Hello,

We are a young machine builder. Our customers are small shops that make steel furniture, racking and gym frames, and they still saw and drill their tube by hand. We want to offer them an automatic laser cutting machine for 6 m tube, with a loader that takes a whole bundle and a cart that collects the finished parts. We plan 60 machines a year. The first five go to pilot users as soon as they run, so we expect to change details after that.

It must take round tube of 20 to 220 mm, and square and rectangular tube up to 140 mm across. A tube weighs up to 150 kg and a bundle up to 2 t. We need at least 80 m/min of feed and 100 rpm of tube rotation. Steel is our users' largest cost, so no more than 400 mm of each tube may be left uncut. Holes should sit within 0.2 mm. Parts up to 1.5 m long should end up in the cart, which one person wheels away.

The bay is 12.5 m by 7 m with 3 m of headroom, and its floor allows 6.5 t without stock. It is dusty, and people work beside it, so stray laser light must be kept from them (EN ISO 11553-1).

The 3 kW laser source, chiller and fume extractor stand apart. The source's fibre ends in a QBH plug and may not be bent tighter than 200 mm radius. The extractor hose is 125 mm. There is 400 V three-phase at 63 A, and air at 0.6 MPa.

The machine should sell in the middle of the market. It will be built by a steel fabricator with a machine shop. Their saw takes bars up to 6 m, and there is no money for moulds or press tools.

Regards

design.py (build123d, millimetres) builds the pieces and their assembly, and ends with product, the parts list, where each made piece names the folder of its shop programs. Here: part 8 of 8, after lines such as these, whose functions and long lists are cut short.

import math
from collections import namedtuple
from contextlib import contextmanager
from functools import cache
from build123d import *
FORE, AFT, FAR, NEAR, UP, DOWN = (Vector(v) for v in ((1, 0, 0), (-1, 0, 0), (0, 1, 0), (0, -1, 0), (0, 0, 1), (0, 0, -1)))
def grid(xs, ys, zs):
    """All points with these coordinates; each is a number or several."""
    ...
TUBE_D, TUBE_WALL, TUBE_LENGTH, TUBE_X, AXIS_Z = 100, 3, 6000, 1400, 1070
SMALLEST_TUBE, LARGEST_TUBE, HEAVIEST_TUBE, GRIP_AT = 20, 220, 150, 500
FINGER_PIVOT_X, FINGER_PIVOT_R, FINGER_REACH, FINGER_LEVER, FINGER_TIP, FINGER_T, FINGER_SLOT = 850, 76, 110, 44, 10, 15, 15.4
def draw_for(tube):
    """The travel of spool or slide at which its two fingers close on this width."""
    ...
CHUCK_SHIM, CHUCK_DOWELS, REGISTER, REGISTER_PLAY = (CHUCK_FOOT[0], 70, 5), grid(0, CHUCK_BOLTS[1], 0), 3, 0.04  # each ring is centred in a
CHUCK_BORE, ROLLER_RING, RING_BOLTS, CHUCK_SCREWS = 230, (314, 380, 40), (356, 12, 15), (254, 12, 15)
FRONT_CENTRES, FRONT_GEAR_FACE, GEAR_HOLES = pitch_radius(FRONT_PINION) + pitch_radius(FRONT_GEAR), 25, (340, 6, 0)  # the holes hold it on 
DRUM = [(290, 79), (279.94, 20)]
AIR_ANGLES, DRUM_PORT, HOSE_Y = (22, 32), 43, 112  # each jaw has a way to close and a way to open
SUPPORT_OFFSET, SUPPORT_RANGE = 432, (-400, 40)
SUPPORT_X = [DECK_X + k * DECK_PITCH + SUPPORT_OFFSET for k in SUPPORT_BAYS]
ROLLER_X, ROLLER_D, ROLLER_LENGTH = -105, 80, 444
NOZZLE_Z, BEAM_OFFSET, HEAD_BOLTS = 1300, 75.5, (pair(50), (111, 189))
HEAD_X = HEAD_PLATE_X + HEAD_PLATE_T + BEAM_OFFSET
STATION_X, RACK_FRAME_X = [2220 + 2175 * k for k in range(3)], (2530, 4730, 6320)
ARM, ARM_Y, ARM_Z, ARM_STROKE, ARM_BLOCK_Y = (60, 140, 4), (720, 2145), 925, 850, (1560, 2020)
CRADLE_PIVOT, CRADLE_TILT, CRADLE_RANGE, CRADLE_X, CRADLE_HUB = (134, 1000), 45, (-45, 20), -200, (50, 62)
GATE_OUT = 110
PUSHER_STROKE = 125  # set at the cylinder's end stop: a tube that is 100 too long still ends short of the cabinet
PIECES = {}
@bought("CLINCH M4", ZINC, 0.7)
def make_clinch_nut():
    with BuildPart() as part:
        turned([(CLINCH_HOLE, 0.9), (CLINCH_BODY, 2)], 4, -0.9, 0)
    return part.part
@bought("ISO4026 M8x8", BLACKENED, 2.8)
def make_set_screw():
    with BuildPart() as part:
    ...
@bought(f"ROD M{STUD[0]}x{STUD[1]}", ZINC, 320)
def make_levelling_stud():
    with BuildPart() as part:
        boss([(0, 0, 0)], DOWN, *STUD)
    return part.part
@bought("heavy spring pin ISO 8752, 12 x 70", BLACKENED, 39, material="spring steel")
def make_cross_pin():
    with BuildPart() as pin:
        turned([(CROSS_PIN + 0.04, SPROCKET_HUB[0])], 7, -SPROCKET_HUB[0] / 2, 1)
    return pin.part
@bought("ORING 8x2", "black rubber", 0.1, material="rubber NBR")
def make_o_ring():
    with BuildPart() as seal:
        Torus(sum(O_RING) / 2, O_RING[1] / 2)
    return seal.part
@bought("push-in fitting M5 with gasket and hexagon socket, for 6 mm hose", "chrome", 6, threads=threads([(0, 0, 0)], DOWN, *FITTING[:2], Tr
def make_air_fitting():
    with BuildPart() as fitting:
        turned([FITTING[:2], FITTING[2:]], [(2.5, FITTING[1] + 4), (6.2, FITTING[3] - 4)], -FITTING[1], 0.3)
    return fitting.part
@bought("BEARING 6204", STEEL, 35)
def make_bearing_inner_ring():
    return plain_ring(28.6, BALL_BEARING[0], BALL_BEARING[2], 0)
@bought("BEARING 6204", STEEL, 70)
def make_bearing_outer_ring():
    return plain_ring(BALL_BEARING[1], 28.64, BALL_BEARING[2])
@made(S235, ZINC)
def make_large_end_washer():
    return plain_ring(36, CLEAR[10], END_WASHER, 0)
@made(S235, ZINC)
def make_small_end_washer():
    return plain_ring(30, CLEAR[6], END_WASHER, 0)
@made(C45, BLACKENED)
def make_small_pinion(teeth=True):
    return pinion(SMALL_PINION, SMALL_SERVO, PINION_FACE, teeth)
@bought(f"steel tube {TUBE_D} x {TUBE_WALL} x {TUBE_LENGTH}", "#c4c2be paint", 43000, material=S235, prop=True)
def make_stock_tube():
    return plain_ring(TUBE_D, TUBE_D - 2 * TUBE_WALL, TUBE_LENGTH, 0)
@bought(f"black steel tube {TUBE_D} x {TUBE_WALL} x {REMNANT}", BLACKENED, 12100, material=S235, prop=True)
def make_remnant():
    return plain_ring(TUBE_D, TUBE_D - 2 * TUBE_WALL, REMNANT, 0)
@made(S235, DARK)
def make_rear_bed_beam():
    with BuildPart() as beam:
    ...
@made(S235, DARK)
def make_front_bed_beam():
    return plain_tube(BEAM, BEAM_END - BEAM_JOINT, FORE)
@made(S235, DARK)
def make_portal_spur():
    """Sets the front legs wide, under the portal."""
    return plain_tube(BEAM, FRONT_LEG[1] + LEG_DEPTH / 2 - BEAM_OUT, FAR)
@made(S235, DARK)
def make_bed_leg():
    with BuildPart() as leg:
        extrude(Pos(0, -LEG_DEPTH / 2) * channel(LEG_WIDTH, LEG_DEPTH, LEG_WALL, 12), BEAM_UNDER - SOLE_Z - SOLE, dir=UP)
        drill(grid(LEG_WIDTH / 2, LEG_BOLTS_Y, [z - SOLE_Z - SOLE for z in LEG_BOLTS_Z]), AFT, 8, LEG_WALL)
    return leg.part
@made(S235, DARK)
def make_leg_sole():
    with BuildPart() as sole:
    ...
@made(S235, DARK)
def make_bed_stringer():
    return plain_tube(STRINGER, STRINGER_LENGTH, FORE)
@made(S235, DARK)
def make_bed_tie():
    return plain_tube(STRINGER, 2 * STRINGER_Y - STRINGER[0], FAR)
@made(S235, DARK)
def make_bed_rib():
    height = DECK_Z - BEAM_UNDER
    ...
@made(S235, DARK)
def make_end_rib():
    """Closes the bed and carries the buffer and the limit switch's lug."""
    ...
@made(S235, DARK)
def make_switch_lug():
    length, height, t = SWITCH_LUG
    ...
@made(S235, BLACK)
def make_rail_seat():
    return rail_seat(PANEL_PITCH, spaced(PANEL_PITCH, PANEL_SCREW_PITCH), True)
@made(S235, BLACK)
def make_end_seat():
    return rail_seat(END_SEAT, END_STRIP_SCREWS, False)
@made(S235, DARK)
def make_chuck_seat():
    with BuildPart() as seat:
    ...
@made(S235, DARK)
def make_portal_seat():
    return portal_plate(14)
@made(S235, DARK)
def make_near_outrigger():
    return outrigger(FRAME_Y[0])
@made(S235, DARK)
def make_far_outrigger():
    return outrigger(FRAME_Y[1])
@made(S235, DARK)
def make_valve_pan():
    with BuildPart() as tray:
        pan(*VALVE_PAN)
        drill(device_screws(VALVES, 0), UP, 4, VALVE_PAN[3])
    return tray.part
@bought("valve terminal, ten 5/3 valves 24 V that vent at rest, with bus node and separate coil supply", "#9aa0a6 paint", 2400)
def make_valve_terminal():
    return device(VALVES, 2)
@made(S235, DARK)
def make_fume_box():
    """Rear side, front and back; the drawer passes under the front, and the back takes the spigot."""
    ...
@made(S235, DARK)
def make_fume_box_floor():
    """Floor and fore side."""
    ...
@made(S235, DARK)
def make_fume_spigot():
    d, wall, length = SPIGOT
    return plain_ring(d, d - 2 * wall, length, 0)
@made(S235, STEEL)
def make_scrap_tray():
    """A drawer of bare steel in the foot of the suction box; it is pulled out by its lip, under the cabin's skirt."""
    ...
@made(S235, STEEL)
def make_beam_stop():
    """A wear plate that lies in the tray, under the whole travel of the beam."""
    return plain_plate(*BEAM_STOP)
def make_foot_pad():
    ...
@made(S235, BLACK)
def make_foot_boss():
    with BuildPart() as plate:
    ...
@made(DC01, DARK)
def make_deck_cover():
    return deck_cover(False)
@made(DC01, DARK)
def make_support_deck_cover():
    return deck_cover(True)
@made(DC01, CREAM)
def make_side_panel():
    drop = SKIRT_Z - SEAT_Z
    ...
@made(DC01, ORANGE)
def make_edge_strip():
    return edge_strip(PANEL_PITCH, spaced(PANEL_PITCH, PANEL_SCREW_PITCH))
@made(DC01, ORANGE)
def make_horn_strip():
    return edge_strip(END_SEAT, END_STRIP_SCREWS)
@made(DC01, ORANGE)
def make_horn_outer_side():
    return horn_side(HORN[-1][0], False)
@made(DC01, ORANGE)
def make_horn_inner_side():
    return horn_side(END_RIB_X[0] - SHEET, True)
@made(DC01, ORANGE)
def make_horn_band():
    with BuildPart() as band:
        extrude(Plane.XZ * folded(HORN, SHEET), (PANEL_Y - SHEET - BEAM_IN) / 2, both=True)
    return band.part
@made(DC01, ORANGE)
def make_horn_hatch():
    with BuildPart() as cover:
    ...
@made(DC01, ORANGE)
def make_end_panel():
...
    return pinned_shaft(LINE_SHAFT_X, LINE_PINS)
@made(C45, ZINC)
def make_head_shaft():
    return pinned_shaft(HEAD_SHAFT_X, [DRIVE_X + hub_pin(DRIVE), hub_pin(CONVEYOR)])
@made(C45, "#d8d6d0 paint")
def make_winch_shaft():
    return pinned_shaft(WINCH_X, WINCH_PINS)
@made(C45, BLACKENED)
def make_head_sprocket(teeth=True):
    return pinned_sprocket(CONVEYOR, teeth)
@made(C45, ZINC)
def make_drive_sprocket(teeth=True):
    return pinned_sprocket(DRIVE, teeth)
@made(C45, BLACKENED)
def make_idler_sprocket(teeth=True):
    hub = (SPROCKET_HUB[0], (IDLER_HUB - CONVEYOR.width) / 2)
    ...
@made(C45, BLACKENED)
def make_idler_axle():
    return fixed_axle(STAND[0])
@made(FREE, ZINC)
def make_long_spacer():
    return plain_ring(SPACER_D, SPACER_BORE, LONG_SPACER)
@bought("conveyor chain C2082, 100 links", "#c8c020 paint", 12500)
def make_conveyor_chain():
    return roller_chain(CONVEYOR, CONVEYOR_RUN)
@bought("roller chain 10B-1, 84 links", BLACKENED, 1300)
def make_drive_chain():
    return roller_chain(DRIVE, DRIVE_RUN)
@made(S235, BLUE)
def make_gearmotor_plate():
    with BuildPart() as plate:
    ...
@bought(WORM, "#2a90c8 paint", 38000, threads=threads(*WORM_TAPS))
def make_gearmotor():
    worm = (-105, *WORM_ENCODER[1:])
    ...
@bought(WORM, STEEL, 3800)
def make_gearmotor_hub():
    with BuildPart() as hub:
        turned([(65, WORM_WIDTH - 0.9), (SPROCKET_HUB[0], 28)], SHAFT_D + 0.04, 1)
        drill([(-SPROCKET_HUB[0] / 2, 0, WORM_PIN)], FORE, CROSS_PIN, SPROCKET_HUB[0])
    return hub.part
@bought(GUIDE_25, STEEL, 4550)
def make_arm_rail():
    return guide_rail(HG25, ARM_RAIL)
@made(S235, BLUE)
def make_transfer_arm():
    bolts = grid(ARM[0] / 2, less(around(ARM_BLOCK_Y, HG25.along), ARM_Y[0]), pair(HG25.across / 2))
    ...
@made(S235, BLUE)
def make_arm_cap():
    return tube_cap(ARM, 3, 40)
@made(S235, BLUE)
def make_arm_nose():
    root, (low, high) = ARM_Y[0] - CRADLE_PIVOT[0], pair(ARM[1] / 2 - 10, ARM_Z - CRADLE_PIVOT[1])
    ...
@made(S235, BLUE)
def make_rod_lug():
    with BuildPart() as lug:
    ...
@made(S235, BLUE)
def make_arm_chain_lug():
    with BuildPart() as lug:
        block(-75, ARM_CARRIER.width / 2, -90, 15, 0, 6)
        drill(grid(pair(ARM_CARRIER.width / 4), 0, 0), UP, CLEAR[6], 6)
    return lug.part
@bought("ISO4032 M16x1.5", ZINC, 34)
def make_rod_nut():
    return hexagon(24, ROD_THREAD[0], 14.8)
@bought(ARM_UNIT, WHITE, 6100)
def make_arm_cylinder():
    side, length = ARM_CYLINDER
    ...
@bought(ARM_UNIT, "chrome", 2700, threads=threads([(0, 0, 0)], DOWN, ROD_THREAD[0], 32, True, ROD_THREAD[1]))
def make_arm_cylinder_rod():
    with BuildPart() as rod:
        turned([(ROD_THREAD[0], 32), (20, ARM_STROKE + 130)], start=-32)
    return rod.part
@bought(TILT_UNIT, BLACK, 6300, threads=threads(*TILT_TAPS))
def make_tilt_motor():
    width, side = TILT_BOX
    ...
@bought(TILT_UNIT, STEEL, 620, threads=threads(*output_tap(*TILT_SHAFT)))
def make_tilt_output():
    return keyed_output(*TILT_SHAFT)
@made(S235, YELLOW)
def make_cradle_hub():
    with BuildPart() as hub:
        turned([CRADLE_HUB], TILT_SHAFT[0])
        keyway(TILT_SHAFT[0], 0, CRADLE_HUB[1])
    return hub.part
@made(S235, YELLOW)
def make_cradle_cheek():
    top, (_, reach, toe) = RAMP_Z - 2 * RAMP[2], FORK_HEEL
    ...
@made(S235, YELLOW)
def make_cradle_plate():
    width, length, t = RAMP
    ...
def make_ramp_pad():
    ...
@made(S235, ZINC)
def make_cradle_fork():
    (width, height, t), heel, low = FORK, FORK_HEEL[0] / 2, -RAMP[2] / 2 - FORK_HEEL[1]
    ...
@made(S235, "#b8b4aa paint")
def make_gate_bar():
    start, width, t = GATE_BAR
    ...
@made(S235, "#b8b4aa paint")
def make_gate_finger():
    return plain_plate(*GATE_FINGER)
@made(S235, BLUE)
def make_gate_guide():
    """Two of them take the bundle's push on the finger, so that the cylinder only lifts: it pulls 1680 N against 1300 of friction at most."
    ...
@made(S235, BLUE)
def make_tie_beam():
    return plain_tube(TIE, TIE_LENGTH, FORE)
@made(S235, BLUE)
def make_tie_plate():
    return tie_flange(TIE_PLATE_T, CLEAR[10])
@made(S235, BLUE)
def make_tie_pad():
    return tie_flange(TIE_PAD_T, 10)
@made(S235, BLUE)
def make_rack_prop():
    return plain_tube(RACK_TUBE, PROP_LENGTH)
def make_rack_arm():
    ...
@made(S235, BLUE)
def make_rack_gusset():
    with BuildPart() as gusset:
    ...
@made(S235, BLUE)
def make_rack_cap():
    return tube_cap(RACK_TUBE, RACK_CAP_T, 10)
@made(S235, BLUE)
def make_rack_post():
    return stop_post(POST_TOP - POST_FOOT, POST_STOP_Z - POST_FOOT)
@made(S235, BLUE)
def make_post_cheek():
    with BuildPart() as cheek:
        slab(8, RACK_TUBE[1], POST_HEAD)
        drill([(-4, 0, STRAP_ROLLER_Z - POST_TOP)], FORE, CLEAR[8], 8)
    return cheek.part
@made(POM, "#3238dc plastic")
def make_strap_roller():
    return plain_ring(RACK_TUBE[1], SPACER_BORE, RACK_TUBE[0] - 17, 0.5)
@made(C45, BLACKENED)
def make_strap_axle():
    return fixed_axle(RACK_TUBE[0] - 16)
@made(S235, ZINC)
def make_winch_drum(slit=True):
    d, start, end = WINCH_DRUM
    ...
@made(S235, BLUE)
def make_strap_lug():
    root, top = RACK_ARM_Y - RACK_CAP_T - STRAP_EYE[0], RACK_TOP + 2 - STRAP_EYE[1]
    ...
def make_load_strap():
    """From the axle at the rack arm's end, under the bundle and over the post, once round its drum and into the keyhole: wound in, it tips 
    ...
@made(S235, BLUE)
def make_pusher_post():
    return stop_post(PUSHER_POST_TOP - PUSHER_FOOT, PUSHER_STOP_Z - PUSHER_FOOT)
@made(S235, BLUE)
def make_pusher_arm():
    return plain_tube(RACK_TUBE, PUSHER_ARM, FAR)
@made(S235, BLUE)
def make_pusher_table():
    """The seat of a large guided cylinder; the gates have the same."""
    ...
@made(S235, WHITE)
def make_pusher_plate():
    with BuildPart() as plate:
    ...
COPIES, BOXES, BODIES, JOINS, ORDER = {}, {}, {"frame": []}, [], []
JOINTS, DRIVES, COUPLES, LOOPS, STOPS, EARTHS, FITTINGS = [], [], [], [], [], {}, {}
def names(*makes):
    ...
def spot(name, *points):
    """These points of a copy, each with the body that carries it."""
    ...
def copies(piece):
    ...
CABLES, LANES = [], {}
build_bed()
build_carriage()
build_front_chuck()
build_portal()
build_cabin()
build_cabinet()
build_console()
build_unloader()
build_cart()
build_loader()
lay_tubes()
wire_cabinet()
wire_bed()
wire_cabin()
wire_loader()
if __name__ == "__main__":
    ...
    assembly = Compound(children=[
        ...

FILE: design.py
        *copies("Centring bracket"),  # Centring bracket
        *copies("Link seat"),  # Link seat
        *copies("Link rack"),  # Link rack
        *copies("Upright axle"),  # Upright axle
        *copies("Button screw M10x25"),  # Button screw M10x25
        *copies("Upright roller"),  # Upright roller
        *copies("Button screw M6x12"),  # Button screw M6x12
        *copies("Long spacer"),  # Long spacer
        *copies("Link pinion"),  # Link pinion
        *copies("Large end washer"),  # Large end washer
        *copies("Button screw M10x40"),  # Button screw M10x40
        *copies("Deck cover"),  # Deck cover
        *copies("Support deck cover"),  # Support deck cover
        *copies("Feed rail"),  # Feed rail
        *copies("Feed block"),  # Feed block
        *copies("End panel"),  # End panel
        *copies("Horn band"),  # Horn band
        *copies("Horn outer side"),  # Horn outer side
        *copies("Horn inner side"),  # Horn inner side
        *copies("Horn hatch"),  # Horn hatch
        *copies("Side panel"),  # Side panel
        *copies("Edge strip"),  # Edge strip
        *copies("Horn strip"),  # Horn strip
        *copies("Washer M6"),  # Washer M6
        *copies("Feed rack"),  # Feed rack
        *copies("Limit switch"),  # Limit switch
        *copies("Buffer"),  # Buffer
        *copies("Scrap tray"),  # Scrap tray
        *copies("Beam stop"),  # Beam stop
        *copies("Chain trough"),  # Chain trough
        *copies("Cable duct"),  # Cable duct
        *copies("Trough bracket"),  # Trough bracket
        *copies("Cap screw M8x16"),  # Cap screw M8x16
        *copies("Carriage plate"),  # Carriage plate
        *copies("Spindle upright"),  # Spindle upright
        *copies("Carriage web"),  # Carriage web
        *copies("Hood lug"),  # Hood lug
        *copies("Jack lug"),  # Jack lug
        *copies("Spindle housing"),  # Spindle housing
        *copies("Bearing cup"),  # Bearing cup
        *copies("Rear spindle"),  # Rear spindle
        *copies("Chuck neck"),  # Chuck neck
        *copies("Cap screw M8x35"),  # Cap screw M8x35
        *copies("Lip seal"),  # Lip seal
        *copies("Bearing cone"),  # Bearing cone
        *copies("Spindle key"),  # Spindle key
        *copies("Rear gear"),  # Rear gear
        *copies("Lock nut"),  # Lock nut
        *copies("Nose base"),  # Nose base
        *copies("Draw cylinder"),  # Draw cylinder
        *copies("Draw sleeve"),  # Draw sleeve
        *copies("Draw rod"),  # Draw rod
        *copies("Air fitting"),  # Air fitting
        *copies("Cap screw M8x55"),  # Cap screw M8x55
        *copies("Draw spool"),  # Draw spool
        *copies("Draw slide"),  # Draw slide
        *copies("Nose barrel"),  # Nose barrel
        *copies("Jaw head"),  # Jaw head
        *copies("Chuck finger"),  # Chuck finger
        *copies("Dowel 10x60"),  # Dowel 10x60
        *copies("Union rotor"),  # Union rotor
        *copies("Union body"),  # Union body
        *copies("Cap screw M4x16"),  # Cap screw M4x16
        *copies("Rear motor plate"),  # Rear motor plate
        *copies("Union stay"),  # Union stay
        *copies("Rear reducer"),  # Rear reducer
        *copies("Rear motor"),  # Rear motor
        *copies("Rear output"),  # Rear output
        *copies("Rear pinion"),  # Rear pinion
        *copies("Feed motor plate"),  # Feed motor plate
        *copies("Large motor"),  # Large motor
        *copies("Large output"),  # Large output
        *copies("Feed pinion"),  # Feed pinion
        *copies("Nut M8"),  # Nut M8
        *copies("Hexagon screw M8x50"),  # Hexagon screw M8x50
        *copies("Oil distributor"),  # Oil distributor
        *copies("Tow bracket"),  # Tow bracket
        *copies("Hood wrap"),  # Hood wrap
        *copies("Hood back"),  # Hood back
        *copies("Hood front"),  # Hood front
        *copies("Round grommet"),  # Round grommet
        *copies("Clinch nut"),  # Clinch nut
        *copies("Hood hatch"),  # Hood hatch
        *copies("Feed chain run"),  # Feed chain run
        *copies("Feed chain bend"),  # Feed chain bend
        *copies("Chuck shim"),  # Chuck shim
        *copies("Chuck foot"),  # Chuck foot
        *copies("Chuck pedestal"),  # Chuck pedestal
        *copies("Pedestal gusset"),  # Pedestal gusset
        *copies("Crossed outer ring"),  # Crossed outer ring
        *copies("Crossed inner ring"),  # Crossed inner ring
        *copies("Air ring stator"),  # Air ring stator
        *copies("Air ring rotor"),  # Air ring rotor
        *copies("Front gear"),  # Front gear
        *copies("O ring"),  # O ring
        *copies("Chuck drum"),  # Chuck drum
        *copies("Cap screw M8x110"),  # Cap screw M8x110
        *copies("Front pinion"),  # Front pinion
        *copies("Guard spacer"),  # Guard spacer
        *copies("Dust plate"),  # Dust plate
        *copies("Gear guard"),  # Gear guard
        *copies("Cap screw M6x60"),  # Cap screw M6x60
        *copies("Centring yoke"),  # Centring yoke
        *copies("Face plate"),  # Face plate
        *copies("Jaw rail"),  # Jaw rail
        *copies("Cap screw M5x20"),  # Cap screw M5x20
        *copies("Head block"),  # Head block
        *copies("Roller jaw"),  # Roller jaw
        *copies("Jaw roller"),  # Jaw roller
        *copies("Needle bearing"),  # Needle bearing
        *copies("Jaw axle"),  # Jaw axle
        *copies("Dowel 25x120"),  # Dowel 25x120
        *copies("Set screw"),  # Set screw
        *copies("Jaw cylinder rod"),  # Jaw cylinder rod
        *copies("Jaw cylinder"),  # Jaw cylinder
        *copies("Jaw riser"),  # Jaw riser
        *copies("Chuck rim"),  # Chuck rim
        *copies("Chuck cover"),  # Chuck cover
        *copies("Portal bridge"),  # Portal bridge
        *copies("Portal column"),  # Portal column
        *copies("Portal foot"),  # Portal foot
        *copies("Bridge pad"),  # Bridge pad
        *copies("Rack bar"),  # Rack bar
        *copies("Chain shelf"),  # Chain shelf
        *copies("Cap screw M14x35"),  # Cap screw M14x35
        *copies("Oil pump"),  # Oil pump
        *copies("Cross rail"),  # Cross rail
        *copies("Cap screw M6x20"),  # Cap screw M6x20
        *copies("Cross rack"),  # Cross rack
        *copies("Cross slide"),  # Cross slide
        *copies("Head stop"),  # Head stop
        *copies("Cross motor plate"),  # Cross motor plate
        *copies("Cross motor flange"),  # Cross motor flange
        *copies("Cross motor gusset"),  # Cross motor gusset
        *copies("Chain mast"),  # Chain mast
        *copies("Mast lug"),  # Mast lug
        *copies("Cross motor"),  # Cross motor
        *copies("Cross output"),  # Cross output
        *copies("Head rail"),  # Head rail
        *copies("Ball screw"),  # Ball screw
        *copies("Ball nut"),  # Ball nut
        *copies("Nut housing"),  # Nut housing
        *copies("Screw bearing"),  # Screw bearing
        *copies("Screw bearing ring"),  # Screw bearing ring
        *copies("Coupling"),  # Coupling
        *copies("Lift motor plate"),  # Lift motor plate
        *copies("Lift motor"),  # Lift motor
        *copies("Lift motor shaft"),  # Lift motor shaft
        *copies("Block spacer"),  # Block spacer
        *copies("Head plate"),  # Head plate
        *copies("Head tow bracket"),  # Head tow bracket
        *copies("Cutting head"),  # Cutting head
        *copies("Nozzle"),  # Nozzle
        *copies("Slide cover"),  # Slide cover
        *copies("Slide cover side"),  # Slide cover side
        *copies("Lift chain run"),  # Lift chain run
        *copies("Lift chain bend"),  # Lift chain bend
        *copies("Cross bellows"),  # Cross bellows
        *copies("Cross chain run"),  # Cross chain run
        *copies("Cross chain bend"),  # Cross chain bend
        *copies("Side eaves rail"),  # Side eaves rail
        *copies("End eaves rail"),  # End eaves rail
        *copies("Door post"),  # Door post
        *copies("Wall post"),  # Wall post
        *copies("Bushed post"),  # Bushed post
        *copies("Post bush"),  # Post bush
        *copies("Post lug"),  # Post lug
        *copies("Corner wall"),  # Corner wall
        *copies("Door keeper"),  # Door keeper
        *copies("Rear hatch"),  # Rear hatch
        *copies("Side hatch"),  # Side hatch
        *copies("Inlet wall"),  # Inlet wall
        *copies("Window wall"),  # Window wall
        *copies("Far wall"),  # Far wall
        *copies("Air set"),  # Air set
        *copies("Gas valve"),  # Gas valve
        *copies("Dump valve"),  # Dump valve
        *copies("Earth stud"),  # Earth stud
        *copies("Nut M6"),  # Nut M6
        *copies("Outlet wall"),  # Outlet wall
        *copies("Rear pane"),  # Rear pane
        *copies("Nut M4"),  # Nut M4
        *copies("Stop box"),  # Stop box
        *copies("Door switch"),  # Door switch
        *copies("Crown corner"),  # Crown corner
        *copies("Crown near side"),  # Crown near side
        *copies("Side stiffener"),  # Side stiffener
        *copies("Short stiffener"),  # Short stiffener
        *copies("Crown post"),  # Crown post
        *copies("Crown rear near"),  # Crown rear near
        *copies("Crown rear middle"),  # Crown rear middle
        *copies("Crown rear far"),  # Crown rear far
        *copies("End stiffener"),  # End stiffener
        *copies("Crown far side"),  # Crown far side
        *copies("Lamp seat"),  # Lamp seat
        *copies("Door stop"),  # Door stop
        *copies("Door rail"),  # Door rail
        *copies("Door block"),  # Door block
        *copies("Sliding door"),  # Sliding door
        *copies("Door key"),  # Door key
        *copies("Door pull"),  # Door pull
        *copies("Door pane"),  # Door pane
        *copies("Button screw M5x8"),  # Button screw M5x8
        *copies("Cabinet shell"),  # Cabinet shell
        *copies("Cabinet lower side"),  # Cabinet lower side
        *copies("Cabinet upper side"),  # Cabinet upper side
        *copies("Cabinet floor"),  # Cabinet floor
        *copies("Floor grommet"),  # Floor grommet
        *copies("Cable gland"),  # Cable gland
        *copies("Gland nut"),  # Gland nut
        *copies("Cabinet roof"),  # Cabinet roof
        *copies("Back plate"),  # Back plate
        *copies("Cabinet mullion"),  # Cabinet mullion
        *copies("Port grommet"),  # Port grommet
        *copies("Large servo drive"),  # Large servo drive
        *copies("Small servo drive"),  # Small servo drive
        *copies("Inverter"),  # Inverter
        *copies("Main breaker"),  # Main breaker
        *copies("Contactor"),  # Contactor
        *copies("Power supply"),  # Power supply
        *copies("Safety relay"),  # Safety relay
        *copies("Terminal strip"),  # Terminal strip
        *copies("Motion controller"),  # Motion controller
        *copies("Standoff"),  # Standoff
        *copies("Brake board"),  # Brake board
        *copies("Filter fan"),  # Filter fan
        *copies("Cabinet door"),  # Cabinet door
        *copies("Door gasket"),  # Door gasket
        *copies("Lock housing"),  # Lock housing
        *copies("Lock tongue"),  # Lock tongue
        *copies("Hinge foot"),  # Hinge foot
        *copies("Hinge leaf"),  # Hinge leaf
        *copies("Mains door"),  # Mains door
        *copies("Breaker handle"),  # Breaker handle
        *copies("Console wall plate"),  # Console wall plate
        *copies("Console stub"),  # Console stub
        *copies("Console cap"),  # Console cap
        *copies("Swivel pin"),  # Swivel pin
        *copies("Swivel sleeve"),  # Swivel sleeve
        *copies("Console arm"),  # Console arm
        *copies("Console post"),  # Console post
        *copies("Desk base"),  # Desk base
        *copies("Console cheek"),  # Console cheek
        *copies("Console fascia"),  # Console fascia
        *copies("Monitor rim"),  # Monitor rim
        *copies("Monitor back"),  # Monitor back
        *copies("Keyboard desk"),  # Keyboard desk
        *copies("Push button"),  # Push button
        *copies("Stop button"),  # Stop button
        *copies("Panel computer"),  # Panel computer
        *copies("Outfeed plate"),  # Outfeed plate
        *copies("Unloader rail"),  # Unloader rail
        *copies("Unloader cap"),  # Unloader cap
        *copies("Unloader leg"),  # Unloader leg
        *copies("Unloader tie"),  # Unloader tie
        *copies("Post sole"),  # Post sole
        *copies("Loader pad"),  # Loader pad
        *copies("Large cylinder"),  # Large cylinder
        *copies("Large cylinder rod"),  # Large cylinder rod
        *copies("Cap screw M10x90"),  # Cap screw M10x90
        *copies("Outfeed bar"),  # Outfeed bar
        *copies("Outfeed cheek"),  # Outfeed cheek
        *copies("Outfeed roller"),  # Outfeed roller
        *copies("Outfeed axle"),  # Outfeed axle
        *copies("Slope"),  # Slope
        *copies("Slope apron"),  # Slope apron
        *copies("Slope back"),  # Slope back
        *copies("Slope end"),  # Slope end
        *copies("Cart tray"),  # Cart tray
        *copies("Cart rail"),  # Cart rail
        *copies("Cart bar"),  # Cart bar
        *copies("Castor plate"),  # Castor plate
        *copies("Castor"),  # Castor
        *copies("Low beam"),  # Low beam
        *copies("Stand"),  # Stand
        *copies("Stand plate"),  # Stand plate
        *copies("Tie pad"),  # Tie pad
        *copies("Station brace"),  # Station brace
        *copies("Station strut"),  # Station strut
        *copies("Pillow pad"),  # Pillow pad
        *copies("Top beam"),  # Top beam
        *copies("Head cheek"),  # Head cheek
        *copies("Tail cheek"),  # Tail cheek
        *copies("Guide strip"),  # Guide strip
        *copies("Gate guide"),  # Gate guide
        *copies("Pusher table"),  # Pusher table
        *copies("Tube stop"),  # Tube stop
        *copies("Arm rail pad"),  # Arm rail pad
        *copies("Cylinder pad"),  # Cylinder pad
        *copies("Flange bearing"),  # Flange bearing
        *copies("Insert ring"),  # Insert ring
        *copies("Washer M14"),  # Washer M14
        *copies("Head sprocket"),  # Head sprocket
        *copies("Head shaft"),  # Head shaft
        *copies("Cross pin"),  # Cross pin
        *copies("Drive sprocket"),  # Drive sprocket
        *copies("Idler sprocket"),  # Idler sprocket
        *copies("Idler axle"),  # Idler axle
        *copies("Conveyor chain"),  # Conveyor chain
        *copies("Tube sensor"),  # Tube sensor
        *copies("Gate bar"),  # Gate bar
        *copies("Gate finger"),  # Gate finger
        *copies("Arm rail"),  # Arm rail
        *copies("Arm cylinder"),  # Arm cylinder
        *copies("Arm cylinder rod"),  # Arm cylinder rod
        *copies("Tray post"),  # Tray post
        *copies("Arm chain tray"),  # Arm chain tray
        *copies("Transfer arm"),  # Transfer arm
        *copies("Arm nose"),  # Arm nose
        *copies("Arm cap"),  # Arm cap
        *copies("Rod lug"),  # Rod lug
        *copies("Arm chain lug"),  # Arm chain lug
        *copies("Rod nut"),  # Rod nut
        *copies("Tilt motor"),  # Tilt motor
        *copies("Tilt output"),  # Tilt output
        *copies("Cradle hub"),  # Cradle hub
        *copies("Cradle cheek"),  # Cradle cheek
        *copies("Cradle plate"),  # Cradle plate
        *copies("Ramp pad"),  # Ramp pad
        *copies("Cradle fork"),  # Cradle fork
        *copies("Arm chain run"),  # Arm chain run
        *copies("Arm chain bend"),  # Arm chain bend
        *copies("Gearmotor plate"),  # Gearmotor plate
        *copies("Tie beam"),  # Tie beam
        *copies("Tie plate"),  # Tie plate
        *copies("Rack prop"),  # Rack prop
        *copies("Rack arm"),  # Rack arm
        *copies("Rack gusset"),  # Rack gusset
        *copies("Rack cap"),  # Rack cap
        *copies("Rack post"),  # Rack post
        *copies("Post cheek"),  # Post cheek
        *copies("Strap lug"),  # Strap lug
        *copies("Strap axle"),  # Strap axle
        *copies("Strap roller"),  # Strap roller
        *copies("Pillow block"),  # Pillow block
        *copies("Gearmotor"),  # Gearmotor
        *copies("Gearmotor hub"),  # Gearmotor hub
        *copies("Line shaft"),  # Line shaft
        *copies("Drive chain"),  # Drive chain
        *copies("Winch drum"),  # Winch drum
        *copies("Winch shaft"),  # Winch shaft
        *copies("Load strap"),  # Load strap
        *copies("Pusher post"),  # Pusher post
        *copies("Pusher arm"),  # Pusher arm
        *copies("Pusher plate"),  # Pusher plate
        *copies("Remnant"),  # Remnant
        *copies("Stock tube"),  # Stock tube
    ])

    def each(name, count, value):
        return {name.format(k + 1): value for k in range(count)}

    def advance(feed):
        return {"feed": feed, "tube.slide": feed - GRIP_AT, "remnant.slide": feed - GRIP_AT}

    def spin(angle):
        return {"rear chuck": angle, "front chuck": angle, "tube.turn": angle}

    def air_way(fitting):
        """From the air ring through the front gear, past its O-ring, and through the drum."""
        (_, bend), (_, mouth) = spot(fitting, *grid(0, 0, ((CHUCK_SCREWS[0] - DRUM[0][0]) / 2, 2)))
        return {"of": "air", "bar": 6, "in": list(bend + AFT * (DRUM_PORT + FRONT_GEAR_FACE - 2 * REGISTER - 2)), "out": list(mouth), "bore": 2}

    product = {
        "name": "Automatic tube laser cutting machine",
        "yearly": 60,

        "pieces": PIECES,
        "bodies": BODIES,
        "joins": JOINS,
        "joints": JOINTS,
        "stops": STOPS,
        "loops": LOOPS,
        "couples": COUPLES,
        "drives": DRIVES,
        # Supply rails
        #   400 V 3N~, 63 A: mains, main breaker, two safety contactors in series, fused terminal strip, all in 16 mm2; the earth core goes straight to the earth bar
        #   230 V between a phase and neutral, 16 A each: terminal strip, to the small servo drives, the two filter fans and the oil pump
        #   24 V, 20 A: power supply, to the controllers, safety relay, brake board, switches and console
        #   24 V, 3 A, switched by the safety relay: the dump valve, and the coils of both valve terminals
        # Motors, each with an orange power lead and a green encoder lead
        #   feed 3 kW and rear chuck 1.5 kW: large servo drives 1 and 2 (30 A peak), through the trough and the feed chain
        #   front chuck 3 kW: large servo drive 3, up beside the far column
        #   cross slide 750 W and head lift 400 W: small servo drives 1 and 2 (17 A peak), through the cross chain
        #   supports 750 W: small servo drives 3 and 4, along the far stringer, with a hanging loop
        #   cradles 400 W: small servo drives 5 to 7, along the floor and through the arm chains
        #   chains and winch 1.5 kW: inverters 1 and 2, which also lift their brakes and read their encoders
        # Brakes of head lift, supports and cradles, 24 V 0.5 A each: controller, brake board, a pair in the power lead
        # Inputs of the controller: two limit and two slow-down switches along the stringer
        # Console buttons: one pair each, to the inputs of the panel computer, which hangs on the bus
        # Stop button, five stop stations and door switch, in series: safety relay. At once it cuts the laser's enable, the valves' coils and the dump valve,
        #   and has the drives brake; after 0.5 s it drops both contactors and safe torque off. Check valves keep the chucks shut, rod locks hold gates, arms and outfeed
        # Gas valve, the fume extractor's start and the power of the laser source, which stand apart with the chiller: controller, out through the cabinet's floor
        # Earth: from the terminal strip's bar to back plate, cabinet, its doors, cabin, bed, head plate and each station; motors in their power leads
        # Oil: pump, feed chain, distributor on the carriage, four blocks and the rack; the other blocks and the ball nut carry oil cartridges
        # Focus motor and nozzle sensor: the controller's height control, through the cross and lift chains, beside fibre, gas and water
        # Air, 0.6 MPa: service unit, dump valve, two valve terminals on the bus; one twin hose to each cylinder; the chucks' cylinders through the union and the air ring
        "cables": CABLES,
        "slings": [[name, "frame", body] for make, body in ((make_load_strap, "winch"), (make_cross_bellows, "cross slide")) for name in names(make)],
        "order": ORDER,
        "stands": False,
        "mounted": names(make_foot_pad, make_loader_pad),
        "tools": [{"on": "Nozzle-1", "at": [HEAD_X, 0, NOZZLE_Z], "payload_kg": 0},
                  {"on": "Jaw head-1", "at": [FINGER_PIVOT_X + FINGER_REACH, 0, AXIS_Z], "payload_kg": HEAVIEST_TUBE},
                  *({"on": name, "at": [x + ROLLER_X, 0, AXIS_Z], "payload_kg": HEAVIEST_TUBE / 2} for name, x in zip(names(make_support_axle), SUPPORT_X)),
                  *({"on": name, "at": [x + CRADLE_X, 0, AXIS_Z], "payload_kg": HEAVIEST_TUBE / 3} for name, x in zip(names(make_ramp_pad), STATION_X))],
        "carries": [{"on": names(make_rack_arm), "newtons": 20000}, {"on": names(make_support_roller), "newtons": 1500}],
        "spec": {"grams": 5500000, "size": [11000, None, 2560], "volts": 400, "watts": 25000, "flows": [air_way(FITTINGS["drum"][-1])]},
        "show": [{"move": {**each("cradle {}", 3, CRADLE_RANGE[1]), **each("support {} near centring", 2, 69)}, "seconds": 0.5},
                 {"move": {**each("arm {}", 3, ARM_STROKE), "feed": GRIP_AT, **each("gate {}", 3, -GATE_OUT)}, "seconds": 1},
                 {"move": {**each("rear jaws {}", 2, draw_for(TUBE_D + 1)), "support 1 near centring": 0}, "seconds": 0.3},
                 {"move": {"support 1": SUPPORT_RANGE[0], "winch": 90}, "seconds": 0.4},
                 {"move": {**advance(1700), "chains": 180}, "seconds": 0.8},
                 {"move": {"head lift": AXIS_Z + TUBE_D / 2 + 1 - NOZZLE_Z, "pusher": PUSHER_STROKE}, "seconds": 0.4},
                 {"move": {**spin(180), "cross slide": 25}, "seconds": 0.6},
                 {"move": {**spin(360), "cross slide": 0}, "seconds": 0.6},
                 {"move": {**advance(2000), **spin(720), "head lift": 60, "cross slide": 250, "chains": 720}, "seconds": 1.6}],
    }
